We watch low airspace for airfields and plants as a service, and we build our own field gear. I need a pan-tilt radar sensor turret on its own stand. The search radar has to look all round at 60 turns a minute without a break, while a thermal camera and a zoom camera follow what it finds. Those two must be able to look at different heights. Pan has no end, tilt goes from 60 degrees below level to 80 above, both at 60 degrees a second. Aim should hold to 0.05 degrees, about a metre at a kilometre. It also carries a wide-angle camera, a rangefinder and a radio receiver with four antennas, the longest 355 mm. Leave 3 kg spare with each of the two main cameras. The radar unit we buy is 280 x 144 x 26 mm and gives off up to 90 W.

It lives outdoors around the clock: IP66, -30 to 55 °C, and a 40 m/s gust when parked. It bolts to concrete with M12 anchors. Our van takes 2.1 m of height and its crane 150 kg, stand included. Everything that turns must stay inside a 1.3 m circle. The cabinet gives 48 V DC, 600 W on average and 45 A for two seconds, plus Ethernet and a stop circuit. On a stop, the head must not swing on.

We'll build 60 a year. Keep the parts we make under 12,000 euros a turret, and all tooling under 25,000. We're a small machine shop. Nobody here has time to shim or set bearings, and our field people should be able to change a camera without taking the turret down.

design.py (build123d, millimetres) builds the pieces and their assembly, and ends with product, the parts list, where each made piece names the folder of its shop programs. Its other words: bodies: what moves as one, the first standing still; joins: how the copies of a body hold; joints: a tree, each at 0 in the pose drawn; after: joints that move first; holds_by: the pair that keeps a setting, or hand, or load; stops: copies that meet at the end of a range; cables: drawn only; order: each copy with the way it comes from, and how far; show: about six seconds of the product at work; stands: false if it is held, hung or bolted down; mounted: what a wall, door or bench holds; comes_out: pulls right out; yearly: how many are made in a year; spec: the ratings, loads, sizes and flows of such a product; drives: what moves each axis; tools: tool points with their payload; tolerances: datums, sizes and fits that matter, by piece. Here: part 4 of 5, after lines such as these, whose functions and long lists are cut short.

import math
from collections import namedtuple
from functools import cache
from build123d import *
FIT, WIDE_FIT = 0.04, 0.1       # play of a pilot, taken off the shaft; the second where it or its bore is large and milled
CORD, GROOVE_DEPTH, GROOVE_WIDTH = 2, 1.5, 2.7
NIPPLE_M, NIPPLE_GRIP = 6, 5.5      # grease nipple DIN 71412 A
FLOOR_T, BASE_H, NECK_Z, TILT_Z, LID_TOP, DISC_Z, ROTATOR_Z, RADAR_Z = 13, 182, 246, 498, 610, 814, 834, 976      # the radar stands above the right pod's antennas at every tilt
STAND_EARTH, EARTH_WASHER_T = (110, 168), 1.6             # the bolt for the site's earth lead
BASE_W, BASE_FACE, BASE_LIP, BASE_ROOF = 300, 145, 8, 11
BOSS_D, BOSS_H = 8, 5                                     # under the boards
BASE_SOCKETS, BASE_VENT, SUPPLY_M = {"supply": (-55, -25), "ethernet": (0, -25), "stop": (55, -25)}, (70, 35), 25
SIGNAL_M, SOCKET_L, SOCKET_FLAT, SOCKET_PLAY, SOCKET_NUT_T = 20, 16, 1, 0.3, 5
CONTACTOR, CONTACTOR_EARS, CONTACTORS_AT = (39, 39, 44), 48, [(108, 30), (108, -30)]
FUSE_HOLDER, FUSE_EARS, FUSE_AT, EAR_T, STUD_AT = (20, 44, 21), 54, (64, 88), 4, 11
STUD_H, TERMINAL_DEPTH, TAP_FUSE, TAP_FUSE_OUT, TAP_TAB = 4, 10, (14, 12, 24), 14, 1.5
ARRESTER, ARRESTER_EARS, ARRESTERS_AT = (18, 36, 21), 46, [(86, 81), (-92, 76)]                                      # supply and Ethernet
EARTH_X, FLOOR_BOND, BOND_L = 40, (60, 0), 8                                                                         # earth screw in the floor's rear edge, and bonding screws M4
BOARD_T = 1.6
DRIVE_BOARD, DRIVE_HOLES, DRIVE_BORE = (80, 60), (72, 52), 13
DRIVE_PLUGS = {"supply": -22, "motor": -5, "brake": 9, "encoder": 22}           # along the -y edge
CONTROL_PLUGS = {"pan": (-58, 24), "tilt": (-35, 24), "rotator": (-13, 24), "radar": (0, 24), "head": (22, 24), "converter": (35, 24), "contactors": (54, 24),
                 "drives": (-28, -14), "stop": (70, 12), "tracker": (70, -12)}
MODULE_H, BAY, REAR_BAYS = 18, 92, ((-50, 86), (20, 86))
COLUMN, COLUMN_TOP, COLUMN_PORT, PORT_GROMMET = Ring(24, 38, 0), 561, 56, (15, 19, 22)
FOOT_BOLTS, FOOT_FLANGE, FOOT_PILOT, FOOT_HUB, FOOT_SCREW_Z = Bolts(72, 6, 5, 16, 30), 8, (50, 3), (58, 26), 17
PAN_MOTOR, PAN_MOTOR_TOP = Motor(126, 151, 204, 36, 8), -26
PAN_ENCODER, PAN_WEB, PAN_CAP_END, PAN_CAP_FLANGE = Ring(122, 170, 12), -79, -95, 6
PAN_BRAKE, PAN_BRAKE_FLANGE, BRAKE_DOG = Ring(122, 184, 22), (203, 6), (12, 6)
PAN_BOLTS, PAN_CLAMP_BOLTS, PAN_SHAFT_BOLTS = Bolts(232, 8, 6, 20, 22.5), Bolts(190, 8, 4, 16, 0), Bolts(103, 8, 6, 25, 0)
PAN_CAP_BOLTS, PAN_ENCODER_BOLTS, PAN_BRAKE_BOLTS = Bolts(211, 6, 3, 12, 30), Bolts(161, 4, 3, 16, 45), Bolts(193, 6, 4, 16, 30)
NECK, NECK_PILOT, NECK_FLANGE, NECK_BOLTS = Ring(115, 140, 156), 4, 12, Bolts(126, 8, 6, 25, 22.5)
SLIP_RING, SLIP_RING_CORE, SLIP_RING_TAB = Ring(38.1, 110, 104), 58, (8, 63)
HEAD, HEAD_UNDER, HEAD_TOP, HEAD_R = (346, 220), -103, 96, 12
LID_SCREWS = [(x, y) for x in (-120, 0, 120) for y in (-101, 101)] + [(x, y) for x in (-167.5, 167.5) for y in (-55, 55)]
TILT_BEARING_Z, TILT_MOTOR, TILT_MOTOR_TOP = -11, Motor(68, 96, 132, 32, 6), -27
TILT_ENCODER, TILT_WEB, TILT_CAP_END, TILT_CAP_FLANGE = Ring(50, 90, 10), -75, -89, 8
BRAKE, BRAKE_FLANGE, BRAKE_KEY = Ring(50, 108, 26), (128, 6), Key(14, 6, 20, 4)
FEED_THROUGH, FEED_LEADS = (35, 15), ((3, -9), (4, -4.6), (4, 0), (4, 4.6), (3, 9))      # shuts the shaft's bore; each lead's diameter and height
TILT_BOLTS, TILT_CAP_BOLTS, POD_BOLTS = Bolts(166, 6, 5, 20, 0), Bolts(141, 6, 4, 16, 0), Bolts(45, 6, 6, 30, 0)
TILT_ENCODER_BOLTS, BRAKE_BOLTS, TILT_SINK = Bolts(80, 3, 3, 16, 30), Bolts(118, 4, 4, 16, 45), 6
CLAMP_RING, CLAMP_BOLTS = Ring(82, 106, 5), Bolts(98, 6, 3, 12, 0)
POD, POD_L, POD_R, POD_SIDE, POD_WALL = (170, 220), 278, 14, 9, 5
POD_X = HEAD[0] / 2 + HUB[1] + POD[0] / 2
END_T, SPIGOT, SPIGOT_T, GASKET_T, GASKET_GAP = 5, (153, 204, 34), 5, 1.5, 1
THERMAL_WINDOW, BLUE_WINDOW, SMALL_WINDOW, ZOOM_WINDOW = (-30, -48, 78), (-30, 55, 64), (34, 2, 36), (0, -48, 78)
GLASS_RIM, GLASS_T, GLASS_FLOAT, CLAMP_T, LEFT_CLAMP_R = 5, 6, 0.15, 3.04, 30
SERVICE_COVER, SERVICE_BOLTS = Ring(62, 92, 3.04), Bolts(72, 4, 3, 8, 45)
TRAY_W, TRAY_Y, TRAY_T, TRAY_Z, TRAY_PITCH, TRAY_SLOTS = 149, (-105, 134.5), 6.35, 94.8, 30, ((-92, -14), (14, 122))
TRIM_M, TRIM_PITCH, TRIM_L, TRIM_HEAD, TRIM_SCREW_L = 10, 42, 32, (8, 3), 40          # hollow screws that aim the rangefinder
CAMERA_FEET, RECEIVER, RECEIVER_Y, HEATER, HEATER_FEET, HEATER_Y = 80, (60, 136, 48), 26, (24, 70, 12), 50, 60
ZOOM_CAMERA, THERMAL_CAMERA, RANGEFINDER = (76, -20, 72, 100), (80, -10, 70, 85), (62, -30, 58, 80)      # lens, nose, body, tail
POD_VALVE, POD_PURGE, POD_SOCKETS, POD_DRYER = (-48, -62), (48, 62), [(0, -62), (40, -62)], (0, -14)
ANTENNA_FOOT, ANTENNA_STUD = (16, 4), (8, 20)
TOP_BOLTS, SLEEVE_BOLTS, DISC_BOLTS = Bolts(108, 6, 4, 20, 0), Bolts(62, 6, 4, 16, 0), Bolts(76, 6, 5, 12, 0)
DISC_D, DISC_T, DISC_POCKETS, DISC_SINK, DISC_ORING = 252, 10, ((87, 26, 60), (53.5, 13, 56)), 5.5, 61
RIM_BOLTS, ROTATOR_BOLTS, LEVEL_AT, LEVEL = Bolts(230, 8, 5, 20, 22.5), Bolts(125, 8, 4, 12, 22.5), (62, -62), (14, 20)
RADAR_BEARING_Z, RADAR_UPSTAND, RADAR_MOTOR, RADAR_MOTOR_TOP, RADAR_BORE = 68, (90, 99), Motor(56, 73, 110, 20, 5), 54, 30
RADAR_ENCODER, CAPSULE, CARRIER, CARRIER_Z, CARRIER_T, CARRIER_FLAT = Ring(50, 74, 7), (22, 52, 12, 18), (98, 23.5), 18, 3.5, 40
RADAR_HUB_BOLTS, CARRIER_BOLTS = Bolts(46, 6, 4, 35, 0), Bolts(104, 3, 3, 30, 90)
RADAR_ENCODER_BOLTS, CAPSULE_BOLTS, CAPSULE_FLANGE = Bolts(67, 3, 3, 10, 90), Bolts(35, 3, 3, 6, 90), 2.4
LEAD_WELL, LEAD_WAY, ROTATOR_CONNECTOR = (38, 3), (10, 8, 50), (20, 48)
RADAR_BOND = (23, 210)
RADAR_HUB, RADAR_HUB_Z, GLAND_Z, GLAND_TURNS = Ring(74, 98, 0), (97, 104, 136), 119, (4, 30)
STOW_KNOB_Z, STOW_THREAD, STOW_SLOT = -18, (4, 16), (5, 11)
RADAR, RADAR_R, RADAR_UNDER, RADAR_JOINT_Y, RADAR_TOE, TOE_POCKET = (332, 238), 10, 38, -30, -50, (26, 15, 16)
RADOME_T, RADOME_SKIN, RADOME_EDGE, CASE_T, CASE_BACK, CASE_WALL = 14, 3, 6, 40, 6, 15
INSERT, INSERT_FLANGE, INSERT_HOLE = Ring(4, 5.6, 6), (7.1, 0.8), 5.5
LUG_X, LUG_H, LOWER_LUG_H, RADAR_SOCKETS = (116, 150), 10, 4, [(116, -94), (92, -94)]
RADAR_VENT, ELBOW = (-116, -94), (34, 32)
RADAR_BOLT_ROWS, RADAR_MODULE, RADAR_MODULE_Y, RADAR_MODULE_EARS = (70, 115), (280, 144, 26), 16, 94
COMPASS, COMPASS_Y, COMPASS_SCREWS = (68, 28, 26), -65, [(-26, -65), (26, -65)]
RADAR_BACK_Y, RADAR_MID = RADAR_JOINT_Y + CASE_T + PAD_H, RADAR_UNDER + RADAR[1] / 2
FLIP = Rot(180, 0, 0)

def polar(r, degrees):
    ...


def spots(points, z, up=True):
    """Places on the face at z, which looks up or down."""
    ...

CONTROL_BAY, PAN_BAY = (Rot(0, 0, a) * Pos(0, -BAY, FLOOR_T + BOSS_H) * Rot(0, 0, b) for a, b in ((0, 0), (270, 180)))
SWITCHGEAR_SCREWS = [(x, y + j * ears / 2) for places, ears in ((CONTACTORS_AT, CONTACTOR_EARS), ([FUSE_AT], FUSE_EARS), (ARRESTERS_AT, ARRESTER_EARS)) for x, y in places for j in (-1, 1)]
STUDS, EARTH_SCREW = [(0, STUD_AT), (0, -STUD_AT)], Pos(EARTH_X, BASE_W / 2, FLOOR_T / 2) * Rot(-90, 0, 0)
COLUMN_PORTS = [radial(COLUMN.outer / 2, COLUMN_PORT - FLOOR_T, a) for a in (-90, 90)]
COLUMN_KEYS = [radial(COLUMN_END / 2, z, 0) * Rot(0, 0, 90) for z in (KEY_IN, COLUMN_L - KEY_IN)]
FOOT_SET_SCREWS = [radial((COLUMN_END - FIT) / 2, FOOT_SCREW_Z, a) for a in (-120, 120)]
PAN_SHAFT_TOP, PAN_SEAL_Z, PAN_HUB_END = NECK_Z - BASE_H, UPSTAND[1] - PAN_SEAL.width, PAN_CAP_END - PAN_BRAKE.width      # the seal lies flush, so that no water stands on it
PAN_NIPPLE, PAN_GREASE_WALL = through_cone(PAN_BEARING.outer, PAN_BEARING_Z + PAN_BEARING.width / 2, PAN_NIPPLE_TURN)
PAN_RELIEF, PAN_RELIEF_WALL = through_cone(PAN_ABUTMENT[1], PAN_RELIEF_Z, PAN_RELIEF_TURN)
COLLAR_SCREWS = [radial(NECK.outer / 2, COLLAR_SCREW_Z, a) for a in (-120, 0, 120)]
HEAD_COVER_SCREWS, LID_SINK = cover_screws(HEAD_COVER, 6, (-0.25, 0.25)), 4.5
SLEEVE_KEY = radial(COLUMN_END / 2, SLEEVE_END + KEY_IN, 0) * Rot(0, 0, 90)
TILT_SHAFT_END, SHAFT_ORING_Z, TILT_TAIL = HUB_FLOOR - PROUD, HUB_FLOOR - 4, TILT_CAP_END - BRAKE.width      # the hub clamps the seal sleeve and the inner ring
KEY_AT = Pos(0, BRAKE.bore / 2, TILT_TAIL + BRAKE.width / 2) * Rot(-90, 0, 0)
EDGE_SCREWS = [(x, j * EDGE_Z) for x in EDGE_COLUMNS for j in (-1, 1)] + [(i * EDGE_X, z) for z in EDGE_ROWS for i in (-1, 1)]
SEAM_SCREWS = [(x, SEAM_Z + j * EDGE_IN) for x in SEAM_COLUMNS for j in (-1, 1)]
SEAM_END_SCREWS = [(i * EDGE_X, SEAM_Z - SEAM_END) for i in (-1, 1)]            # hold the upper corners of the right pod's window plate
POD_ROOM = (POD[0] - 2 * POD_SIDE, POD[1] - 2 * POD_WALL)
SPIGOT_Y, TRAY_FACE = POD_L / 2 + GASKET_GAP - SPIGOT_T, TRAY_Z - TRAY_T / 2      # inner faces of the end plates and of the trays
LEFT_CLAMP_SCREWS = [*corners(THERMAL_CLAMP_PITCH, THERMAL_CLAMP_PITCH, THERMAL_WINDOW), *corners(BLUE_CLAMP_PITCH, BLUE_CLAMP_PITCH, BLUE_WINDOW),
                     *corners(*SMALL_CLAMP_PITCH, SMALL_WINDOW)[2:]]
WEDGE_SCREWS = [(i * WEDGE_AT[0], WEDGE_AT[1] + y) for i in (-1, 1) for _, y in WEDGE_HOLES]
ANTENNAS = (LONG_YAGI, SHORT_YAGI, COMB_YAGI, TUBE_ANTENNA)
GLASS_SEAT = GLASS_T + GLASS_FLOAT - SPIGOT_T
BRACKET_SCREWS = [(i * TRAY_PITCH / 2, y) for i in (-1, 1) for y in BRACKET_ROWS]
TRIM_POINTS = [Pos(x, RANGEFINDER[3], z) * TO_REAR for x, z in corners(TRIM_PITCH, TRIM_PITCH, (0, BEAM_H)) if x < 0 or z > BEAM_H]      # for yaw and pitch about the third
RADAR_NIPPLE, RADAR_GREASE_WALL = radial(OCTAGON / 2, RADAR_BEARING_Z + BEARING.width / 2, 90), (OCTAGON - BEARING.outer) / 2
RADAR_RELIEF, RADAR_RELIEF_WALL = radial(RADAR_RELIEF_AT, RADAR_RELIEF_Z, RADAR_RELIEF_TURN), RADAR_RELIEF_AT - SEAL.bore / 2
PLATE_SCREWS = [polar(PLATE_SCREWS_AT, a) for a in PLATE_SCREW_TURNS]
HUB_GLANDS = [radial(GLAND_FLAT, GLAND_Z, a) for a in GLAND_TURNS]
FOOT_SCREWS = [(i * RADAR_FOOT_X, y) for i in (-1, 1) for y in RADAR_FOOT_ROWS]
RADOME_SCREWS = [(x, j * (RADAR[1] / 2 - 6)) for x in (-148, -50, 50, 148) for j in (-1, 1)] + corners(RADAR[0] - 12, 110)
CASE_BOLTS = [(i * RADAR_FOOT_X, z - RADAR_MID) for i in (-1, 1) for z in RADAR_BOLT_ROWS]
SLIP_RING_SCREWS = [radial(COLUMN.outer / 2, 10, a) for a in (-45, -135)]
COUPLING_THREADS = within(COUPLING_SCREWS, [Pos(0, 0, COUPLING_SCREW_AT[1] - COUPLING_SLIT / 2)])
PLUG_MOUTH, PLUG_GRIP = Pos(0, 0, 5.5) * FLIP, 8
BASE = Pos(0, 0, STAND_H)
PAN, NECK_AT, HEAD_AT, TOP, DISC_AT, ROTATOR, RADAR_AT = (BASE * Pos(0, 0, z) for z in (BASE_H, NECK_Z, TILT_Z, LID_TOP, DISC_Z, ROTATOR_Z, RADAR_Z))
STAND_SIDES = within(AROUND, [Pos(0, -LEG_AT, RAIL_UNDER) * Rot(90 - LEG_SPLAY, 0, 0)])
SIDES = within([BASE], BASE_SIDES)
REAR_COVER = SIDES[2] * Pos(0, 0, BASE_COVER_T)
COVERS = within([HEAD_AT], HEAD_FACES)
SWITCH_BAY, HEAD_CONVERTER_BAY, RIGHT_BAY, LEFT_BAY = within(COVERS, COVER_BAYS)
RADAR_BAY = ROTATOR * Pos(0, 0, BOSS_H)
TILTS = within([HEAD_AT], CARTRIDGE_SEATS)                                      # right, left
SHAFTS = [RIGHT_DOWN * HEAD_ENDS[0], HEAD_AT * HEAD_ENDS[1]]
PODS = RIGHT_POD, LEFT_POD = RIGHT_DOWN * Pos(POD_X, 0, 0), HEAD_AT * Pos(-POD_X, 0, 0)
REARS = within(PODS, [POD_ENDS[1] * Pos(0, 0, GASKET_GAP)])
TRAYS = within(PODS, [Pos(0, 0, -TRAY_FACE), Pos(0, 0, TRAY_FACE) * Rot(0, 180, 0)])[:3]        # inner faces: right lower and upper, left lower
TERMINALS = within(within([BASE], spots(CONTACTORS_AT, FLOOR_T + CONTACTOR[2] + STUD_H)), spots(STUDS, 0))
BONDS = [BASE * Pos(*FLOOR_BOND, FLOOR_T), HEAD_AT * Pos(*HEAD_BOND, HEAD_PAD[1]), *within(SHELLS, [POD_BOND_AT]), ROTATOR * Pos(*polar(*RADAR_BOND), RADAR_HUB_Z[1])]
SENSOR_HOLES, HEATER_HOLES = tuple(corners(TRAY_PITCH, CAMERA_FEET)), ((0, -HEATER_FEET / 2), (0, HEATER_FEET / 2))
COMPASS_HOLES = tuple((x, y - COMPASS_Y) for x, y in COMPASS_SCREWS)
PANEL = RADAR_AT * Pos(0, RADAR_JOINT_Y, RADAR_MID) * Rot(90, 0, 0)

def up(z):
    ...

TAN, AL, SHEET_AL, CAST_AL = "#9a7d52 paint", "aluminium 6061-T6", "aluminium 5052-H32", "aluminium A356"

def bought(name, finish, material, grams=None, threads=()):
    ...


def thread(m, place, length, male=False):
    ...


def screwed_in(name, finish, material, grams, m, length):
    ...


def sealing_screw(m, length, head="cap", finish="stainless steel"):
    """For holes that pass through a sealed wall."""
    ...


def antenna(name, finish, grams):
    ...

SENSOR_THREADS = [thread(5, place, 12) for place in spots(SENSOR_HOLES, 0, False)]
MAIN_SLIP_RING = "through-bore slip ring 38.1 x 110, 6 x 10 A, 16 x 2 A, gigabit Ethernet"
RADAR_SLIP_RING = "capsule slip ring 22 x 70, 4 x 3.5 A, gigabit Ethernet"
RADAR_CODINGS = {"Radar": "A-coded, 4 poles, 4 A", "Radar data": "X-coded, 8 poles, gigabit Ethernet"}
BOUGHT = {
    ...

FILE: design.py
    "Grease relief valve": screwed_in("grease relief valve M6, opens at 0.07 bar", "stainless steel", "stainless steel 303", None, NIPPLE_M, NIPPLE_GRIP),
    "Column coupling": bought("backlash-free single disc coupling 70 x 56 with slit clamp hubs, bores 35 with keyways, 60 N m, 0.5 along its axis", "aluminium", AL, 420,
                              [thread(6, place, 14) for place in COUPLING_THREADS]),
    "Pod feed-through": bought("potted cable feed-through 35 x 15 for five leads, gas-tight to 1 bar", "black rubber", "rubber EPDM"),
    "Boresight screw": bought(f"hollow levelling screw M10 x 0.75 x {TRIM_L}", "stainless steel", "stainless steel 303", None,
                              [thread(TRIM_M, up(TRIM_L - TRIM_HEAD[1]), TRIM_L - TRIM_HEAD[1], True)]),
    "Radome insert": bought("flanged heat-set insert M4 x 6, flange 7.1", "brass", "brass C360", None, [thread(4, Pos(), INSERT.width)]),
    "Column grommet": bought(f"open grommet for a hole of {PORT_GROMMET[1]}", "black rubber", "rubber EPDM"),
    "Stop buffer": bought("buffer sleeve 8 x 14 x 8", "black rubber", "rubber NBR"),
    "Slip ring drive bush": bought("split rubber bush 12 x 22 x 8", "black rubber", "rubber NBR"),
    "Main slip ring body": bought(MAIN_SLIP_RING, "black plastic", "PBT-GF30", 1100),
    "Main slip ring core": bought(MAIN_SLIP_RING, "aluminium", AL, 450, [thread(4, screw * up(10), 10) for screw in SLIP_RING_SCREWS]),
    "Radar slip ring body": bought(RADAR_SLIP_RING, "black plastic", "PBT-GF30", 45), "Radar slip ring core": bought(RADAR_SLIP_RING, "brass", "brass C360", 15),
    "Shelf screw": sealing_screw(4, 20), "Purge screw": sealing_screw(5, 8),
    "Service cover screw": sealing_screw(SERVICE_BOLTS.m, SERVICE_BOLTS.length, "countersunk", TAN),
    "Lifting eye": screwed_in("lifting eye bolt M8 with tall collar, 140 kg", "#6d5a40 paint", "stainless steel 316", 110, 8, 15),
    "Supply socket": screwed_in("keyed circular jam-nut socket M25 with a flat, 48 V 45 A, IP67", "dark grey paint", AL, 70, SUPPLY_M, SOCKET_L),
    **{f"{name} socket nut": bought(f"jam nut M{m} x 1.5", "stainless steel", "stainless steel 303", None, [thread(m, up(SOCKET_NUT_T), SOCKET_NUT_T)])
       for name, m in (("Supply", SUPPLY_M), ("Signal", SIGNAL_M))},
    **{f"{name} tap fuse": bought(f"blade fuse {amps} A 58 V in a holder with a terminal tab", "black plastic", "PA6-GF30", 12) for name, amps in (("Sensor", 5), ("Precharge", 2))},
    "Supply arrester": bought("surge arrester for 48 V DC, 10 kA, earthed through its foot", "black plastic", "PA6-GF30", 50),
    "Ethernet arrester": bought("in-line surge arrester for gigabit Ethernet, 5 kA, earthed through its foot", "aluminium", AL, 40),
    "Main fuse": bought("bolt-down fuse 40 A 58 V in its holder", "black plastic", "PA6-GF30", 45),
    "Braking relay": bought("board relay 13 x 15 x 10, normally closed contact 10 A, coil 24 V", "black plastic", "PBT-GF30", 5),
    "Contactor": bought("sealed DC contactor, breaks 50 A at 48 V, coil 48 V 2 W", "black plastic", "PBT-GF30", 135,
                        [thread(4, place, TERMINAL_DEPTH) for place in spots(STUDS, CONTACTOR[2] + STUD_H)]),
    "Rotator connector": screwed_in("hybrid circular socket M20 with its plug, 5 x 10 A, CAN and gigabit Ethernet", "dark grey paint", AL, 70, ROTATOR_CONNECTOR[0], DISC_T),
    **{f"{name} socket": bought(f"keyed M12 panel socket with leads, {coding}, IP67", "stainless steel", "stainless steel 303", 18,
                                [thread(12, Pos(), 8, True), {**thread(12, PLUG_MOUTH, PLUG_GRIP, True), "pitch": 1}]) for name, coding in RADAR_CODINGS.items()},
    **{f"{name} plug": bought(f"keyed M12 angled field plug with coupling nut, {coding}, IP67", "black plastic", "PA6", 25,
                              [{**thread(12, PLUG_MOUTH, PLUG_GRIP + 2), "pitch": 1}]) for name, coding in RADAR_CODINGS.items()},
    "Ethernet socket": screwed_in("circular RJ45 jam-nut socket M20 with a flat, IP67", "dark grey paint", AL, 45, SIGNAL_M, SOCKET_L),
    "Stop circuit socket": screwed_in("circular jam-nut socket M20 with a flat, 4 poles, IP67", "dark grey paint", AL, 40, SIGNAL_M, SOCKET_L),
    "Pod socket": screwed_in("spare circular socket M16 with cap, IP67", "dark grey paint", AL, 25, 16, 16),
    "Vent": screwed_in("membrane vent M12 x 1.5", "black plastic", "PA6", 4, 12, 8),
    "Pod relief valve": screwed_in("two-way pressure relief valve M12 x 1.5, shut up to 0.2 bar", "aluminium", AL, 8, 12, 8),
    "Desiccant cartridge": screwed_in("desiccant cartridge M20 x 1.5", "aluminium", AL, 25, 20, 12),
    "Converter": bought("DC/DC converter 48 V to 12 V, 100 W", "aluminium", AL, 160),
    "Video tracker": bought("video tracker module with Ethernet switch, 12 V 15 W", "dark grey paint", AL, 170),
    "Ethernet switch": bought("gigabit PoE switch module, 8 ports, 48 V 3 W", "dark grey paint", AL, 80),
    "Zoom camera": bought("zoom camera module, PoE 48 V 8 W", "black paint", AL, 1500, SENSOR_THREADS),
    "Thermal camera": bought("thermal camera with 75 mm lens, PoE 48 V 6 W", "black paint", AL, 1700, SENSOR_THREADS),
    "Rangefinder": bought("eye-safe laser rangefinder, class 1, PoE 48 V 6 W", "black paint", AL, 1100, [thread(4, place, 10) for place in TRIM_POINTS]),
    "Radio receiver": bought("four-channel direction-finding radio receiver, PoE 48 V 12 W", "aluminium", AL, 800, SENSOR_THREADS),
    "Wide camera": bought("wide-angle camera module, PoE 48 V 2 W", "black paint", AL, 120),
    "Pod heater": bought("self-limiting PTC heater 12 V 15 W with 35 C thermostat and thermal fuse", "aluminium", AL, 55, [thread(5, place, 11) for place in spots(HEATER_HOLES, 0, False)]),
    "Thermal window": bought("coated germanium window 88 x 6", "#2b2d33 plastic", "glass", 194),
    "Blue window": bought("coated glass window 74 x 6", "#3c96d2 plastic", "glass", 65),
    "Small window": bought("coated glass window 46 x 6", "#23272e plastic", "glass", 25),
    "Zoom window": bought("coated glass window 88 x 6", "#23272e plastic", "glass", 91),
    "Long antenna": antenna("Yagi antenna 355", "black paint", 130), "Short antenna": antenna("Yagi antenna 250", "black paint", 100),
    "Comb antenna": antenna("Yagi antenna 310", "black paint", 70), "Tube antenna": antenna("antenna in a radome 46 x 180", "white plastic", 110),
    "Radar module": bought("radar transceiver with patch array, 48 V 90 W", "aluminium", AL, 2300),
    "Compass": bought("compass and inclinometer module, 5 V 0.5 W", "black plastic", "PC", 80, [thread(4, place, 10) for place in spots(COMPASS_HOLES, 0, False)]),
    "Spirit level": bought("circular spirit level 14 x 20", "#6d5a40 paint", AL, 8),
    "Stow knob": screwed_in("knurled thumb screw with a collar, M4 x 16", "black plastic", "stainless steel 303", 12, *STOW_THREAD),
}


# ================================================================ Order of assembly; each step also says which link its copies move with
UPWARD, DOWNWARD, FRONT, BACK = [0, 0, 1], [0, 0, -1], [0, -1, 0], [0, 1, 0]
POD_BODIES = ("right pod", "left pod")
BODIES = {"base": [], "head": [], "right pod": [], "left pod": [], "radar": [], "stow pin": [], "stow knob": []}


def of(name, count=1, which=0):
    """The which-th set of count copies."""
    return [f"{name}-{which * count + k + 1}" for k in range(count)]


def out(frame):
    return [round(v, 5) for v in frame.z_axis.direction]


def put(body, copies, way=None, travel=40, **more):
    BODIES[body] += copies
    return {"put": copies, **({"from": way, "travel": travel} if way else {}), **more}


def put_unit(parts, way, travel):
    """The fixed and the moving part of one bought unit."""
    for body, copy in parts:
        BODIES[body].append(copy)
    return {"put": [copy for _, copy in parts], "from": way, "travel": travel}


def put_bearing(name, outer, inner, way, travel, k=1):
    return put_unit([(outer, f"{name} bearing outer ring-{k}"), (inner, f"{name} bearing inner ring-{k}")], way, travel)


def put_motor(name, fixed, moving, way, travel, k=1):
    return put_unit([(fixed, f"{name} stator-{k}"), (moving, f"{name} rotor-{k}")], way, travel)


def aside(name, steps, way, travel):
    return [{"group": name, "steps": steps}, {"put": [f"@{name}"], "from": way, "travel": travel}]


def screwed(body, copies, screws, way, travel=40):
    return [put(body, copies, way, travel), put(body, screws, way, travel)]


def stand_steps():
    return [put("base", of("Stand foot", 4)), put("base", of("Stand leg", 4), UPWARD, 30),
            *[put("base", of("Stand tie", 1, k), out(side), 60) for k, side in enumerate(STAND_SIDES)],
            *[put("base", of("Stand brace", 2, k), out(side), 60) for k, side in enumerate(STAND_SIDES)],
            *[put("base", of("Stand rail", 1, k), UPWARD, 60) for k in range(4)], put("base", of("Stand plate"), UPWARD, 30)]


def pan_cartridge_steps():
    return [put("base", of("Pan housing")), put_bearing("Pan", "base", "head", DOWNWARD, 120),
            *screwed("base", of("Pan clamp ring"), of("Pan clamp screw", PAN_CLAMP_BOLTS.count), DOWNWARD, 100),
            put("head", of("Pan shaft"), UPWARD, 90), put("base", of("Pan lip seal"), UPWARD, 50),
            *screwed("head", of("Pan rotor hub"), of("Pan hub screw", PAN_SHAFT_BOLTS.count), DOWNWARD, 120),
            put_motor("Pan", "base", "head", DOWNWARD, 100),
            *screwed("base", of("Pan cap"), of("Pan cap screw", PAN_CAP_BOLTS.count), DOWNWARD, 60), put("head", of("Pan encoder scale"), DOWNWARD, 50),
            *screwed("base", of("Pan encoder"), of("Pan encoder screw", PAN_ENCODER_BOLTS.count), DOWNWARD, 60),
            put_unit([("base", "Pan brake-1"), ("head", "Pan brake hub-1")], DOWNWARD, 40), put("base", of("Pan brake screw", PAN_BRAKE_BOLTS.count), DOWNWARD, 50),
            put("base", of("Grease nipple"), out(PAN_NIPPLE)), put("base", of("Grease relief valve"), out(PAN_RELIEF)), put("head", of("Pan shaft O-ring"), UPWARD, 20)]

def base_steps():
    housing = [put("base", of("Base housing")), put("base", of("Pan housing O-ring"), UPWARD), *aside("pan cartridge", pan_cartridge_steps(), UPWARD, 140),
               put("base", of("Pan housing screw", PAN_BOLTS.count), DOWNWARD, 190), put("base", of("Lifting eye", 4), UPWARD)]
    return [put("base", of("Base floor")), put("base", of("Floor dowel", 2), UPWARD), *screwed("base", of("Column foot"), of("Column foot screw", FOOT_BOLTS.count), UPWARD, 60),
            *aside("column", [put("base", of("Column")), put("base", of("Column key"), out(COLUMN_KEYS[0]))], UPWARD, 60),
            *[put("base", of("Column set screw", 1, k), out(screw)) for k, screw in enumerate(FOOT_SET_SCREWS)],
            *[put("base", of("Column grommet", 1, k), out(port), 20) for k, port in enumerate(COLUMN_PORTS)],
            *screwed("base", ["Control board-1", "Servo board-1", "Converter-1", "Video tracker-1"], of("Floor board screw", 16), UPWARD, 60),
            *screwed("base", of("Contactor", 2) + ["Main fuse-1", "Supply arrester-1", "Ethernet arrester-1"], of("Switchgear screw", len(SWITCHGEAR_SCREWS)), UPWARD, 70),
            *screwed("base", ["Sensor tap fuse-1", "Precharge tap fuse-1"], of("Terminal screw", len(TERMINALS)), UPWARD), put("base", of("Bonding screw"), UPWARD, 70),
            *screwed("base", of("Earth washer"), of("Earth screw"), BACK),
            put("base", of("Floor seal"), UPWARD, 650), *aside("base housing", housing, UPWARD, 650), put("base", of("Floor screw", 4), DOWNWARD)]


def neck_steps():
    """The collar goes onto the neck from below, on the bench: it passes only its masked seat, and none of the paint above it."""
    neck = [put("head", of("Neck")), put("head", of("Neck O-ring"), DOWNWARD, 60), put("head", of("Collar"), DOWNWARD, 60),
            *[put("head", of("Collar set screw", 1, k), out(screw)) for k, screw in enumerate(COLLAR_SCREWS)]]
    return [*aside("neck", neck, UPWARD, 430), put("head", of("Neck screw", PAN_SHAFT_BOLTS.count), UPWARD, 430), put("head", of("Neck O-ring", 1, 1), UPWARD, 260),
            put_unit([("head", "Main slip ring body-1"), ("base", "Main slip ring core-1")], UPWARD, 370), put("head", of("Tether screw"), UPWARD, 260),
            *[put("base", of("Slip ring set screw", 1, k), out(screw), 70) for k, screw in enumerate(SLIP_RING_SCREWS)],
            *screwed("head", of("Head housing"), of("Head screw", NECK_BOLTS.count), UPWARD, 270), put("head", of("Bonding screw", 1, 1), UPWARD, 210),
            put("base", of("Column key", 1, 1), out(COLUMN_KEYS[1]))]


def tilt_steps(k):
    pod, outward, inward = POD_BODIES[k], out(TILTS[k]), out(TILTS[k] * FLIP)
    cartridge = [put("head", of("Tilt housing", 1, k)), put_bearing("Tilt", "head", pod, inward, 100, k + 1),
                 *screwed("head", of("Tilt clamp ring", 1, k), of("Tilt clamp screw", CLAMP_BOLTS.count, k), inward, 90),
                 put(pod, of("Tilt shaft", 1, k), inward, 120), put(pod, of("Seal sleeve", 1, k), outward), put_motor("Tilt", "head", pod, inward, 130, k + 1),
                 *screwed("head", of("Tilt cap", 1, k), of("Tilt cap screw", TILT_CAP_BOLTS.count, k), inward, 80), put(pod, of("Tilt encoder scale", 1, k), inward, 60),
                 *screwed("head", of("Tilt encoder", 1, k), of("Tilt encoder screw", TILT_ENCODER_BOLTS.count, k), inward, 60),
                 put(pod, of("Brake key", 1, k), out(SHAFTS[k] * KEY_AT), 70), put_unit([("head", f"Tilt brake-{k + 1}"), (pod, f"Tilt brake hub-{k + 1}")], inward, 40),
                 put("head", of("Brake screw", BRAKE_BOLTS.count, k), inward, 50), put("head", of("Tilt lip seal", 1, k), outward),
                 put(pod, of("Tilt shaft O-ring", 1, k) + of("Pod feed-through", 1, k), outward), put("head", of("Tilt housing O-ring", 1, k), inward, 150)]
    return [*aside(f"{pod} tilt cartridge", cartridge, outward, 150), put("head", of("Tilt housing screw", TILT_BOLTS.count, k), outward)]


def lid_steps():
    """The coupling's lower hub slides onto the column; it is clamped last, through the front window, so that its discs lie unstrained."""
    shaft = [put("base", of("Fixed shaft")), put("base", of("Top seal sleeve"), DOWNWARD)]
    top = [put("head", of("Top bearing housing")), put("head", of("Top lip seal"), UPWARD), put_bearing("Top", "head", "base", DOWNWARD, 40), put("head", of("Top housing O-ring"), DOWNWARD)]
    lid = [put("head", of("Head lid")), *aside("top bearing", top, UPWARD, 40), put("head", of("Top housing screw", TOP_BOLTS.count), DOWNWARD), *aside("fixed shaft", shaft, UPWARD, 40),
           *screwed("base", of("Transition sleeve"), of("Transition sleeve screw", SLEEVE_BOLTS.count), DOWNWARD, 60),
           put("base", of("Column key", 1, 2), out(SLEEVE_KEY)), put("base", of("Column coupling"), DOWNWARD), put("base", of("Coupling screw", 1, 1), FRONT)]
    return [put("head", of("Lid dowel", 2), UPWARD, 60), put("head", of("Lid seal"), UPWARD, 60), *aside("lid", lid, UPWARD, 70), put("head", of("Lid screw", len(LID_SCREWS)), UPWARD),
            put("base", of("Coupling screw"), FRONT, 130)]


def rotator_steps():
    hub = [put("radar", of("Rotator hub")), put("radar", of("Seal sleeve", 1, 2), DOWNWARD)]
    drive = [put("base", of("Rotator housing")), put_bearing("Radar", "base", "radar", DOWNWARD, 100),
             *screwed("base", of("Rotator clamp ring"), of("Rotator clamp screw", CLAMP_BOLTS.count), DOWNWARD, 90),
             put("radar", of("Rotator shaft"), DOWNWARD, 100), put("base", of("Radar lip seal"), UPWARD),
             *aside("rotator hub", hub, UPWARD, 40), put("radar", of("Rotator hub screw", RADAR_HUB_BOLTS.count), UPWARD, 80),
             put("base", of("Grease nipple", 1, 1), out(RADAR_NIPPLE)), put("base", of("Grease relief valve", 1, 1), out(RADAR_RELIEF)),
             put_motor("Radar", "base", "radar", DOWNWARD, 80), put("radar", of("Radar encoder scale"), DOWNWARD, 50), put("base", of("Rotator O-ring"), DOWNWARD)]
    carrier = [put("base", of("Encoder carrier")), put_unit([("base", "Radar slip ring body-1"), ("radar", "Radar slip ring core-1")], DOWNWARD, 90),
               put("base", of("Radar slip ring screw", CAPSULE_BOLTS.count), DOWNWARD), *screwed("base", of("Radar encoder"), of("Radar encoder screw", RADAR_ENCODER_BOLTS.count), UPWARD, 90)]
    board = [put("base", ["Servo board-4"]), put("base", of("Braking relay", 2), UPWARD)]
    rotator = [put("base", of("Rotator base")), put("base", of("Rotator connector"), DOWNWARD),
               *aside("radar servo board", board, UPWARD, 40), put("base", of("Rotator board screw", 4), UPWARD),
               *aside("encoder carrier", carrier, UPWARD, 40), put("base", of("Carrier screw", CARRIER_BOLTS.count), UPWARD, 90),
               *aside("radar drive", drive, UPWARD, 110), put("base", of("Rotator screw", ROTATOR_BOLTS.count), DOWNWARD),
               put("radar", of("Slip ring drive bush") + of("Bonding screw", 1, 4), UPWARD, 70), put("base", of("Spirit level"), UPWARD),
               *[put("radar", of("Cable gland", 1, k), out(place)) for k, place in enumerate(HUB_GLANDS)]]
    adapter = [put("base", of("Disc")), put("base", of("Disc O-ring"), DOWNWARD), put("base", of("Disc O-ring", 1, 1), UPWARD)]
    return [*aside("disc", adapter, UPWARD, 30), put("base", of("Disc screw", DISC_BOLTS.count), UPWARD), *aside("rotator", rotator, UPWARD, 70),
            put("base", of("Rim screw", RIM_BOLTS.count), UPWARD), put("radar", of("Rotator hub O-ring"), UPWARD)]


def radar_steps():
    plate = [put("radar", of("Radar plate")), put("radar", of("Stow guide"), DOWNWARD), put("radar", of("Stow guide screw", 2), UPWARD), put("stow pin", of("Stow pin"), DOWNWARD, 50),
             put("stow knob", of("Stow knob"), [-1, 0, 0]), put("radar", of("Radar foot", 2) + of("Compass"), UPWARD),
             put("radar", of("Radar foot screw", len(FOOT_SCREWS)) + of("Compass screw", 2), DOWNWARD, 60)]
    radome = [put("radar", of("Radome")), put("radar", of("Radome insert", len(RADOME_SCREWS)), BACK)]
    panel = [put("radar", of("Radar case")), put("radar", of("Radar socket") + of("Radar data socket") + of("Vent", 1, 1), BACK), put("radar", of("Cable gland", 1, 2), DOWNWARD),
             *screwed("radar", of("Radar module"), of("Radar module screw", 4), FRONT, 60), put("radar", of("Radome seal"), FRONT),
             *aside("radome", radome, FRONT, 40), put("radar", of("Radome screw", len(RADOME_SCREWS)), BACK, 70)]
    return [*aside("radar plate", plate, UPWARD, 60), put("radar", of("Radar plate screw", len(PLATE_SCREWS)), UPWARD, 150),
            *aside("radar panel", panel, UPWARD, 140), put("radar", of("Radar case screw", len(CASE_BOLTS)), BACK, 90), put("radar", of("Radar plug") + of("Radar data plug"), BACK)]


def left_front_steps(pod, ahead, behind):
    return [put(pod, of("Left front plate")), put(pod, ["Large window O-ring-1", "Blue window O-ring-1", "Small window O-ring-1"], behind),
            put(pod, ["Thermal window-1", "Blue window-1", "Small window-1"], behind), *screwed(pod, of("Left window clamp"), of("Left clamp screw", len(LEFT_CLAMP_SCREWS)), behind),
            *screwed(pod, of("Wide camera"), of("Wide camera screw", 2), behind, 80), put(pod, ["Pod gasket-3"], behind, 90)]


def right_front_steps(pod, ahead, behind):
    window = [put(pod, of("Right front plate")), put(pod, ["Large window O-ring-2"], behind), put(pod, of("Zoom window"), behind),
              *screwed(pod, of("Right window clamp"), of("Right clamp screw", 4), behind)]
    antennas = [step for k, name in enumerate(("Long", "Short", "Comb", "Tube")) for step in (put(pod, of(f"{name} antenna"), ahead, 400), put(pod, of("Antenna nut", 1, k), behind))]
    return [put(pod, of("Pod crossbar")), put(pod, of("Split gasket"), ahead), *aside("zoom window", window, ahead, 40), put(pod, of("Antenna plate"), ahead),
            put(pod, of("Seam screw", len(SEAM_SCREWS)), ahead), put(pod, of("Antenna shelf"), ahead), put(pod, of("Shelf screw", 2), behind), *antennas]


def tray_steps(pod, n):
    over, under = out(TRAYS[n]), out(TRAYS[n] * FLIP)
    steps = [put(pod, of("Payload tray", 1, n)), put(pod, of("Wedge lock", 2, n), under), put(pod, of("Wedge lock screw", len(WEDGE_SCREWS), n), over)]
    if n == 0:
        return steps + [put(pod, of("Sensor dowel", 2), over), put(pod, of("Zoom camera"), over), put(pod, of("Camera screw", 4), under)]
    if n == 1:
        return steps + [put(pod, ["Radio receiver-1", "Pod heater-1"], over), put(pod, of("Receiver screw", 4) + of("Heater screw", 2), under)]
    bracket = [put(pod, of("Rangefinder bracket")), *[put(pod, of(name, len(TRIM_POINTS)), BACK) for name in ("Boresight screw", "Boresight nut")],
               put(pod, of("Rangefinder"), FRONT), put(pod, of("Rangefinder screw", len(TRIM_POINTS)), BACK, 50)]
    return steps + [put(pod, of("Sensor dowel", 2, 1) + of("Sensor dowel", 2, 2), over), put(pod, ["Thermal camera-1", "Pod heater-2"], over), *aside("rangefinder", bracket, over, 100),
                    put(pod, of("Camera screw", 4, 1) + of("Heater screw", 2, 1) + of("Bracket screw", len(BRACKET_SCREWS)), under)]


def pod_steps(k):
    """The trays slide in with their wedge locks slack; these are tightened, the units plugged in and the beam set, from behind, before the rear plate goes on.
    The shut pod is purged with dry nitrogen, in at the purge screw and out at the relief valve."""
    pod, outward, inward = POD_BODIES[k], out(TILTS[k]), out(TILTS[k] * FLIP)
    ahead, behind = out(REARS[k] * FLIP), out(REARS[k])
    stops, corner_screws = ((1, 2), (3,))[k], (of("Seam screw", len(SEAM_SCREWS + SEAM_END_SCREWS))[len(SEAM_SCREWS):], [])[k]
    hub = [put(pod, of("Pod hub", 1, k)), *[put(pod, [f"Stop {part}-{n}" for n in stops], inward) for part in ("pin", "buffer")],
           put(pod, of("Pod dowel", 1, k) + of("Pod hub O-ring", 1, k), outward)]
    trays = [step for n in ((0, 1), (2,))[k] for step in aside(f"tray {n + 1}", tray_steps(pod, n), behind, 290)]
    rear = [put(pod, of("Pod rear plate", 1, k)), put(pod, of("Pod gasket", 1, k), ahead),
            put(pod, of("Pod socket", 2, k) + of("Desiccant cartridge", 1, k) + of("Pod relief valve", 1, k) + of("Purge screw", 1, k), behind, 50)]
    return [*aside(f"{pod} hub", hub, outward, 30), put(pod, of("Pod shell", 1, k), outward, 30), put(pod, of("Pod screw", POD_BOLTS.count, k), outward, 210),
            put(pod, of("Bonding screw", 1, k + 2), outward, 210),
            *aside(f"{pod} front", (right_front_steps, left_front_steps)[k](pod, ahead, behind), ahead, 90), put(pod, of("Edge screw", len(EDGE_SCREWS), 3 - k) + corner_screws, ahead), *trays,
            *aside(f"{pod} rear", rear, behind, 50), put(pod, of("Edge screw", len(EDGE_SCREWS), k), behind),
            put(pod, of("Service cover O-ring", 1, k), outward), *screwed(pod, of("Service cover", 1, k), of("Service cover screw", SERVICE_BOLTS.count, k), outward)]


def cover_steps():
    """The connector cover gets its sockets and their leads on the bench, and goes on first: the leads are connected through the three windows that are still open."""
    steps = []
    for k, boards in enumerate((["Ethernet switch-1", "Converter-2"], ["Servo board-2", "Servo board-3"])):
        cover = [put("head", of("Head cover", 1, k)), *screwed("head", boards, of("Head board screw, thread lock", 8, k), out(COVERS[k] * FLIP))]
        steps += [put("head", of("Head cover seal", 1, k), out(COVERS[k]), 60), *aside(f"head cover {k + 1}", cover, out(COVERS[k]), 70),
                  put("head", of("Head cover screw", len(HEAD_COVER_SCREWS), k), out(COVERS[k]), 60)]
    connectors = [put("base", of("Connector cover")), put("base", ["Supply socket-1", "Ethernet socket-1", "Stop circuit socket-1", "Vent-1"], BACK),
                  put("base", of("Supply socket nut") + of("Signal socket nut", 2), FRONT)]
    steps += [put("base", of("Base cover seal", 1, 2), BACK), *aside("connector cover", connectors, BACK, 40), put("base", of("Base cover screw", 10, 2), BACK)]
    for k, cover in zip((0, 1, 3), of("Base cover", 3)):
        steps += [put("base", of("Base cover seal", 1, k), out(SIDES[k])), *screwed("base", [cover], of("Base cover screw", 10, k), out(SIDES[k]))]
    return steps


ORDER = [*stand_steps(), *aside("base", base_steps(), UPWARD, 30), put("base", of("Mount bolt", 4), DOWNWARD, 70),
         *[put("base", of(name, 1, k), path=[[0, 0, 45], [*polar(70, 45 + 90 * k), 0]]) for name in ("Mount washer", "Mount nut") for k in range(4)],
         *screwed("base", of("Stand earth washer"), of("Stand earth bolt"), UPWARD),
         *neck_steps(), *tilt_steps(0), *tilt_steps(1), *lid_steps(), *rotator_steps(), *radar_steps(), *pod_steps(0), *pod_steps(1), *cover_steps()]

# The stand is MAG welded. Stators, and the relays soldered to their board, are bonded with epoxy; rotors, encoder scales, seal sleeves, stop pins and the keyed brake hubs with retaining compound.
JOINS = [
    *[[a, b, "weld"] for k in range(1, 5) for a, b in (
        (f"Stand foot-{k}", f"Stand leg-{k}"), (f"Stand leg-{k}", f"Stand rail-{k}"), (f"Stand leg-{k}", f"Stand rail-{k % 4 + 1}"), (f"Stand rail-{k}", f"Stand rail-{k % 4 + 1}"),
        (f"Stand rail-{k}", "Stand plate-1"), (f"Stand tie-{k}", f"Stand leg-{(k + 1) % 4 + 1}"), (f"Stand tie-{k}", f"Stand leg-{(k + 2) % 4 + 1}"),
        (f"Stand brace-{2 * k - 1}", f"Stand tie-{k}"), (f"Stand brace-{2 * k}", f"Stand tie-{k}"),
        (f"Stand brace-{2 * k - 1}", f"Stand leg-{(k + 2) % 4 + 1}"), (f"Stand brace-{2 * k}", f"Stand leg-{(k + 1) % 4 + 1}"))],
    *[[f"{axis} {part}-{k}", f"{seat}-{k}", how] for axis, k, housing, shaft in (
        ("Pan", 1, "Pan housing", "Pan rotor hub"), ("Tilt", 1, "Tilt housing", "Tilt shaft"), ("Tilt", 2, "Tilt housing", "Tilt shaft"), ("Radar", 1, "Rotator housing", "Rotator shaft"))
      for part, seat, how in (("stator", housing, "glue"), ("rotor", shaft, "glue"), ("encoder scale", shaft, "glue"), ("lip seal", housing, "press"))],
    *[[a, b, "press"] for k in (1, 2) for a, b in ((f"Floor dowel-{k}", "Base floor-1"), (f"Lid dowel-{k}", "Head housing-1"), (f"Pod dowel-{k}", f"Pod hub-{k}"),
                                                   (f"Brake key-{k}", f"Tilt shaft-{k}"), (f"Column key-{k}", "Column-1"))],
    ["Column key-3", "Transition sleeve-1", "press"], ["Column coupling-1", "Column-1", "clamp"], ["Column coupling-1", "Transition sleeve-1", "clamp"],
    *[[pin, f"Payload tray-{n}", "press"] for pin, n in zip(of("Sensor dowel", 6), (1, 1, 3, 3, 3, 3))],
    *[[f"Pod feed-through-{k}", f"Tilt shaft-{k}", "press"] for k in (1, 2)], ["Top seal sleeve-1", "Fixed shaft-1", "glue"],
    ["Top lip seal-1", "Top bearing housing-1", "press"], ["Slip ring drive bush-1", "Rotator hub-1", "press"], ["Slip ring drive bush-1", "Radar slip ring core-1", "press"],
    *[join for k, hub in enumerate((1, 1, 2), 1) for join in ([f"Stop pin-{k}", f"Pod hub-{hub}", "glue"], [f"Stop buffer-{k}", f"Stop pin-{k}", "press"])],
    *[[f"{part}-{k}", f"Tilt shaft-{k}", "glue"] for k in (1, 2) for part in ("Tilt brake hub", "Seal sleeve")],
    ["Seal sleeve-3", "Rotator hub-1", "glue"], ["Pan brake hub-1", "Pan rotor hub-1", "glue"],
    *[[relay, "Servo board-4", "glue"] for relay in of("Braking relay", 2)],
    ["Spirit level-1", "Rotator base-1", "glue"], *[[insert, "Radome-1", "press"] for insert in of("Radome insert", len(RADOME_SCREWS))],
]


def lead(d, *runs):
    """A cable along straight runs, (body, frame, corners), with each corner rounded to 3.6 diameters."""
    points = [(body, (frame * Pos(*corner)).position) for body, frame, path in runs for corner in path]
    ways = [(b - a).normalized() for (_, a), (_, b) in zip(points, points[1:])]
    through = [(*points[0], ways[0])]
    for (body, corner), before, after in zip(points[1:], ways, ways[1:]):
        half, r = math.radians(before.get_angle(after)) / 2, 3.6 * d
        if half < 0.02:
            through.append((body, corner, before))
        else:
            crown = corner + (after - before).normalized() * r * (1 / math.cos(half) - 1)
            through += [(body, corner - before * r * math.tan(half), before), (body, crown, (before + after).normalized()), (body, corner + after * r * math.tan(half), after)]
    through.append((*points[-1], ways[-1]))
    return {"d": d, "finish": "black rubber", "through": [[body, [round(v, 2) for v in at], [round(v, 4) for v in way]] for body, at, way in through]}


def on_base(frame, *point):
    """A point of a frame, measured from the middle of the mounting face."""
    return tuple((BASE.inverse() * frame * Pos(*point)).position)


def at(point, z):
    return (*point[:2], z)


def arch(start, z, end):
    """Up from one plug, across at height z, and on to the next."""
    return [start, at(start, z), at(end, z), end]


def control_plug(name, dy=0, height=8):
    x, y = CONTROL_PLUGS[name]
    return on_base(BASE * CONTROL_BAY, x, y + dy, BOARD_T + height)


def drive_plug(bay, name, ahead=0):
    return on_base(bay, DRIVE_PLUGS[name], -DRIVE_BOARD[1] / 2 - ahead, BOARD_T + 4)


def across(start, z, corners, end):
    """An arch that goes round corners on its way."""
    return [start, at(start, z), *[at(corner, z) for corner in corners], at(end, z), end]


def supply_cables():
    """The sockets' leads lie in loops, so that the connector cover comes off with them on."""
    inlet = {name: on_base(REAR_COVER, *place, -SOCKET_L) for name, place in BASE_SOCKETS.items()}
    (x, y, level), over, fuse, stud = inlet["supply"], 59, FLOOR_T + FUSE_HOLDER[2] + STUD_H, CONTACTORS_AT[0]
    plus, minus, stop, coils = control_plug("drives", 5, 18), control_plug("drives", -5, 18), control_plug("stop"), control_plug("contactors")
    (fuse_in, fuse_out), (guard_minus, guard_plus), (data_in, data_out) = ([(gx, gy + dy, fuse) for _, dy in STUDS] for gx, gy in (FUSE_AT, *ARRESTERS_AT))
    taps = [on_base(terminal, TAP_FUSE_OUT, 0, TAP_FUSE[2]) for terminal in TERMINALS[:2]]
    return [(5, [(x - 4, y, level), (x - 4, 114, level), (x - 4, 114, 135), (14, 118, 135), (14, 118, over), at(fuse_in, over), fuse_in]),
            (5, [(fuse_out[0] + 4, fuse_out[1] - 1, fuse - 1.4), (guard_plus[0] - 4, guard_plus[1] + 1, fuse - 1.4)]),
            (5, [guard_plus, at(guard_plus, over + 0.6), (stud[0] - 3, stud[1] + STUD_AT + 3, over + 0.6)]),
            (5, [(stud[0], stud[1] - STUD_AT - 4, over + 0.6), (stud[0], STUD_AT + 4 - stud[1], over + 0.6)]),
            (5, [(stud[0] - 3, -stud[1] - STUD_AT - 3, over + 0.6), (50, plus[1], over + 0.6), at(plus, over), plus]),
            (5, [(x + 4, y, level), (x + 4, 114, level), (x + 4, 114, 125), (guard_minus[0] + 2.5, guard_minus[1], 125), (guard_minus[0] + 2.5, *guard_minus[1:])]),
            (5, across((guard_minus[0] - 2.5, *guard_minus[1:]), over, [(72, 60), (80, 0), (80, minus[1] - 6)], minus)),
            *[(2.5, [tap, at(tap, z), (tap[0], -58, z), (100, -80, z - 42), at(coils, z - 42), coils]) for tap, z in zip(taps, (99, 95))],
            *[(3, [coils, at(coils, z), (62, side, z), (stud[0] - CONTACTOR[0] / 2, side, z)]) for side, z in ((stud[1], 48), (-stud[1], 43))],
            (5, [inlet["stop"], (inlet["stop"][0], 112, level), (inlet["stop"][0], 80, 53), (0, 74, 53), (stop[0], 40, 53), at(stop, 53), stop]),
            (6, [inlet["ethernet"], (0, 111, level), (-62, 111, 130), at(data_in, 130), data_in]),
            (6, arch(data_out, 62, (0, 108, FLOOR_T + BOSS_H + MODULE_H + 4)))]


def earth_cables():
    """Each ends in a ring lug on bare, greased metal. Only the strap to the stand lies outside."""
    floor, head, *_, hub = (on_base(bond, 0, 0, 4) for bond in BONDS)
    ring, top, capsule = NECK_Z + NECK.width, ROTATOR_Z - DISC_T - 3 - ROTATOR_CONNECTOR[1], ROTATOR_Z + CARRIER_Z
    strap = [on_base(BASE * EARTH_SCREW, 5, 0, EARTH_WASHER_T + 3), (EARTH_X + 30, BASE_W / 2 + 8, 6), (STAND_EARTH[0] - 7, STAND_EARTH[1] - 2, 4.7)]
    return [lead(d, (body, BASE, path)) for body, d, path in (
        ("base", 6, strap),
        ("base", 3, across((floor[0] - 1.5, *floor[1:]), 47, [(40, 40), (-32, 40)], (-21, 11, ring - SLIP_RING.width - 8))),
        ("head", 3, arch((-22, -40, ring + 1), head[2] + 14, (head[0], head[1] + 2, head[2]))),
        ("base", 3, across((floor[0] + 1.5, *floor[1:]), COLUMN_PORT + 1.5, [(52, 70), (4.3, 70)], (4.3, 3, top))),
        ("base", 2.5, [(0.5, 4.2, ROTATOR_Z - LEAD_WELL[1]), (0.5, 4.2, capsule - CAPSULE_FLANGE)]),
        ("radar", 2.5, arch(at(polar(4, RADAR_BOND[1]), capsule + CAPSULE[1] + CAPSULE[3]), hub[2] + 10, hub)))]


def base_cables():
    pan, port, core = BASE * PAN_BAY, COLUMN_PORT, NECK_Z + NECK.width - SLIP_RING.width - 8
    converter, tracker, top = FLOOR_T + BOSS_H + MODULE_H, FLOOR_T + BOSS_H + MODULE_H + 4, ROTATOR_Z - DISC_T - 3 - ROTATOR_CONNECTOR[1]
    (cx, cy), (tx, ty), rim = *REAR_BAYS, PAN_BRAKE_FLANGE[0] / 2 + 3
    motor, encoder = BASE_H + PAN_MOTOR_TOP - PAN_MOTOR.stack - PAN_MOTOR.winding, BASE_H + PAN_WEB - PAN_ENCODER.width / 2
    return [lead(d, ("base", BASE, path)) for d, path in (
        *supply_cables(),
        (4, across(control_plug("converter"), 52, [(42, 56)], (cx, cy - 20, converter))),
        (3, arch((cx + 12, cy + 20, converter), 54, (tx - 24, ty + 10, tracker))),
        (3, across(control_plug("tracker"), 54, [(74, 50)], (tx + 24, ty - 10, tracker))),
        (5, [*arch(control_plug("pan"), 60, drive_plug(pan, "supply", 19)), drive_plug(pan, "supply")]),
        (4, [drive_plug(pan, "motor"), *arch(drive_plug(pan, "motor", 16), 56, (-rim, -3, motor - 23)), (6 - PAN_MOTOR.outer / 2, -3, motor - 5), (6 - PAN_MOTOR.outer / 2, -3, motor)]),
        (3, [drive_plug(pan, "brake"), *arch(drive_plug(pan, "brake", 14), 50, (-80, DRIVE_PLUGS["brake"], BASE_H + PAN_HUB_END))]),
        (3, [drive_plug(pan, "encoder"), *arch(drive_plug(pan, "encoder", 14), 56, (-rim, 2, encoder)), (-PAN_ENCODER.outer / 2, 2, encoder)]),
        (7, arch(control_plug("tilt"), 60, (-17, -17, core))),
        (4, arch(control_plug("head"), 60, (17, -17, core))),
        (5, arch((tx + 12, ty - 20, tracker), 60, (14, 19.5, core))),
        # The leads up the column lie in loops, so that the rotator lifts off far enough to be unplugged
        (4, across(control_plug("radar"), port - 2, [(0, -112), (36, -112), (36, -48), (3, -48)], (3, -3, top))),
        (5, across(control_plug("rotator"), port - 2, [(-13, -116), (-50, -116), (-50, -48), (-2.5, -48)], (-2.5, -3, top))),
        (5, [(tx + 12, ty + 16, tracker), (tx + 12, ty + 16, port + 3), (-40, ty + 12, port + 3), (-40, 52, port - 2), (0, 52, port - 2), (0, 3, port - 2), (0, 3, top)]))]


def rotator_cables():
    motor, encoder, supply = (drive_plug(RADAR_BAY, name) for name in ("motor", "encoder", "supply"))
    (way, _, length), well, capsule = LEAD_WAY, ROTATOR_Z - LEAD_WELL[1], ROTATOR_Z + CARRIER_Z - CAPSULE_FLANGE
    ring, winding = ROTATOR_Z + CARRIER[1] + 2.5, ROTATOR_Z + RADAR_MOTOR_TOP - RADAR_MOTOR.stack - RADAR_MOTOR.winding
    turn_of_slack = [at(polar(46.5, a), ring) for a in range(235, 0, -30)]      # so that the stator is plugged in before its housing comes down
    return [lead(d, ("base", BASE, path)) for d, path in (
        (4, [(3, 0, well), (3, 0, capsule)]), (5, [(-2.5, 0, well), (-2.5, 0, capsule)]),
        (4, [(way - 3, -2, well + 2.1), (way, -15, well + 2.1), (way, 22 - length, well + 2.1), (way, 3 - length, supply[2] - 1), (supply[0], 3 - length, supply[2]), supply]),
        (3, [motor, (motor[0], -49, motor[2]), (-16, -46, ring), *turn_of_slack, at(polar(45, 0), winding)]),
        (2, [encoder, (encoder[0], -45, encoder[2]), (encoder[0], -45, ring), at(polar(RADAR_ENCODER.outer / 2, -60), ring)]))]


def head_cables():
    """Each lead hangs in a loop, so that a cover can be held clear of the head while it is plugged in."""
    ring, over, low, back = NECK_Z + NECK.width + 1, TILT_Z + 60, TILT_Z - 45, 66
    leads = [(4, arch((8, -44, ring), over, on_base(HEAD_CONVERTER_BAY, -9, -28, 8))), (6, arch((-8, -44, ring), over, on_base(SWITCH_BAY, 9, -28, 7)))]
    for side, bay, tilt in zip((1, -1), (RIGHT_BAY, LEFT_BAY), TILTS):
        winding, rim, plug = TILT_MOTOR_TOP - TILT_MOTOR.stack - TILT_MOTOR.winding, BRAKE_FLANGE[0] / 2 + 3, {name: drive_plug(bay, name) for name in DRIVE_PLUGS}
        starts = {"motor": [(-3, TILT_MOTOR.outer / 2 - 6, winding), (-3, TILT_MOTOR.outer / 2 - 6, winding - 4), (-3, rim, TILT_CAP_END + 2)],
                  "encoder": [(2, TILT_ENCODER.outer / 2, TILT_WEB - 6), (2, rim + 3, TILT_WEB - 6)], "brake": [(0, BRAKE.outer / 2 - 8, TILT_TAIL)]}
        for name, d, lane in (("motor", 4, 52), ("encoder", 3, 42), ("brake", 3, 47)):
            path = [on_base(tilt, *point) for point in starts[name]]
            x, y, z = side * lane, *path[-1][1:]
            leads.append((d, [*path, (x, y, z), (x, 36, z), (x, 36, low), (x, back, low), (x, back, over), at(plug[name], over), plug[name]]))
        leads.append((5, arch((side * 26, 38, ring), over - 5, plug["supply"])))
    return [lead(d, ("head", BASE, path)) for d, path in leads]


def pod_cables():
    """Five leads pass each feed-through: three for PoE, the heater's and the earth lead."""
    switch, converter, earth = on_base(SWITCH_BAY, 31, 0, 7), on_base(HEAD_CONVERTER_BAY, -31, 0, 8), on_base(BONDS[1], 0, 0, 4)
    wall, rear, heater, lane, cables = POD_ROOM[0] / 2, SPIGOT_Y - 16, TRAY_FACE - HEATER[2] / 2, 58, []
    receiver, spare = (0, RECEIVER_Y + RECEIVER[1] / 2, TRAY_FACE - RECEIVER[2] / 2), (-POD_SOCKETS[1][0], POD_SOCKETS[1][1])
    sockets = [[(ZOOM_WINDOW[0], ZOOM_CAMERA[3], ZOOM_WINDOW[1]), receiver],
               [(THERMAL_WINDOW[0], THERMAL_CAMERA[3], THERMAL_WINDOW[1]), (BLUE_WINDOW[0], RANGEFINDER[3], BLUE_WINDOW[1])]]
    for side, body, pod, bond, (lower, upper) in zip((1, -1), POD_BODIES, PODS, BONDS[2:], sockets):
        third, to_lower, to_upper = FEED_LEADS[1:4]
        (earth_d, earth_z), to_heater = FEED_LEADS[::side][::4]
        routes = [(d, source, z, [(-side * lane, 0, z), (-side * lane, rear, end[2] / 3), (end[0], rear, end[2]), end])
                  for (d, z), source, end in ((to_lower, switch, lower), (to_upper, switch, upper), (to_heater, converter, (1.5 * TRAY_PITCH, HEATER_Y + HEATER[1] / 2, side * heater)))]
        d, z = third
        routes.append((d, switch, z, [(-lane, 0, z), (-lane, 70, spare[1]), (spare[0], 112, spare[1]), (spare[0], POD_L / 2 + GASKET_GAP + END_T - 16, spare[1])] if side > 0
                       else [(SMALL_WINDOW[0], 0, z), (SMALL_WINDOW[0], CLAMP_T + 64 - SPIGOT_Y, z)]))
        ways = []
        for d, (x, y, _), z, inside in routes:      # the loop in the head also takes the twist of the tilt
            level, low = TILT_Z + z, TILT_Z + z - 55
            ways.append((d, z, [(x, y, level), *[(side * 22, *point) for point in ((y, level), (y + 31, level), (y + 31, low), (-30, low), (-30, level), (0, level))]], inside))
        (x, y, z), level = (pod.inverse() * bond * up(4)).position, TILT_Z + earth_z
        loop = [(side * 2, *earth[1:]), (side * 2, earth[1], level - 45), *[(side * 27, *point) for point in ((-55, level - 45), (-30, level - 45), (-30, level), (0, level))]]
        ways.append((earth_d, earth_z, loop, [(x + side * 12, 0, earth_z), (x + side * 12, y, z), (x, y, z)]))
        for d, z, mouth, inside in ways:
            cables.append(lead(d, ("head", BASE, [*mouth, (side * 60, 0, TILT_Z + z)]), (body, pod, [(side * (HEAD[0] / 2 - POD_X), 0, z), (-side * wall, 0, z), *inside])))
    stud, under = ANTENNA_STUD[1] - END_T - SPIGOT_T - SPIGOT_Y, TRAY_FACE - RECEIVER[2]
    for (x, z), socket in zip(ANTENNAS, (-18, -6, 6, 18)):
        path = [(x, stud, z), (x, stud + 13, z), (socket, stud + 13, under - 18), (socket, receiver[1] - 12, under - 18), (socket, receiver[1] - 12, under)]
        cables.append(lead(3, (POD_BODIES[0], RIGHT_POD, path)))
    return cables

def radar_cables():
    """The leads of the slip ring pass the hub's glands before their plugs are fitted; the compass has a socket."""
    core, level, cables = CARRIER_Z + CAPSULE[1] + CAPSULE[3], GLAND_Z - (RADAR_Z - ROTATOR_Z), []
    floor, edge, behind = CASE_BACK - CASE_T, RADAR_MODULE_Y - RADAR_MODULE[1] / 2, RADAR_JOINT_Y + CASE_T + ELBOW[0]
    for angle, (x, y), offset, bight in zip(GLAND_TURNS, RADAR_SOCKETS, (-2.6, 2.6), (2, -12)):
        start = polar(offset, angle + 90)
        cables += [lead(5, ("radar", ROTATOR, [at(start, core), at(start, GLAND_Z), at(polar(28, angle), GLAND_Z)]),
                        ("radar", RADAR_AT, [at(polar(86, angle), level), (x, behind, bight), (x, behind, RADAR_MID + y - ELBOW[1])])),
                   lead(4, ("radar", PANEL, [(x, y, 8 - CASE_T), (x, y, floor + 18), (x, edge, floor + 18)]))]
    under = RADAR_JOINT_Y + CASE_T / 2
    return cables + [lead(3, ("radar", RADAR_AT, [(0, COMPASS_Y + COMPASS[1] / 2, 4), (0, under, 4), (0, under, RADAR_MID + edge)]))]


# ================================================================ Tolerances
def fit(d, z, size, ra=1.6):
    return {"at": [*polar(d / 2, 200), z], "size": size, "ra": ra}


def seat(d, z, size):
    return fit(d, z, size, 0.8)


def gland_fit(d, z, play=WIDE_FIT):
    """A pilot and the floor of its O-ring's groove."""
    return [fit(d - play, z + GROOVE_WIDTH / 2 + 0.8, "h8"), fit(d - 2 * GROOVE_DEPTH, z, "h9")]


def dowel_places(points, z):
    return [{"at": [x, y, z], "position": 0.04} for x, y in points]


def window_places(*windows):
    """The clamp's face, and each glass's seat and O-ring groove: the cord is squeezed 0.5, and 0.22 at the least."""
    floors = [(x, z + r, height) for x, z, d in windows for r, height in ((d / 2 + GLASS_RIM - 0.5, GLASS_SEAT), ((d + GLASS_RIM) / 2, GLASS_SEAT + GROOVE_DEPTH - GLASS_FLOAT))]
    x, z, d = windows[0]
    return [{"at": list(point), "place": 0.05} for point in ((x, z + d / 2 + GLASS_RIM + 2, -SPIGOT_T), *floors)]


def flanks(x, y, z, place=0.08):
    """Two faces at -x and x."""
    return [{"at": [i * x, y, z], "place": place} for i in (-1, 1)]


def spigot_faces(z, *ends):
    return flanks(SPIGOT[0] / 2, z, -SPIGOT_T / 2) + [{"at": [0, j * SPIGOT[1] / 2, -SPIGOT_T / 2], "place": 0.08} for j in ends]
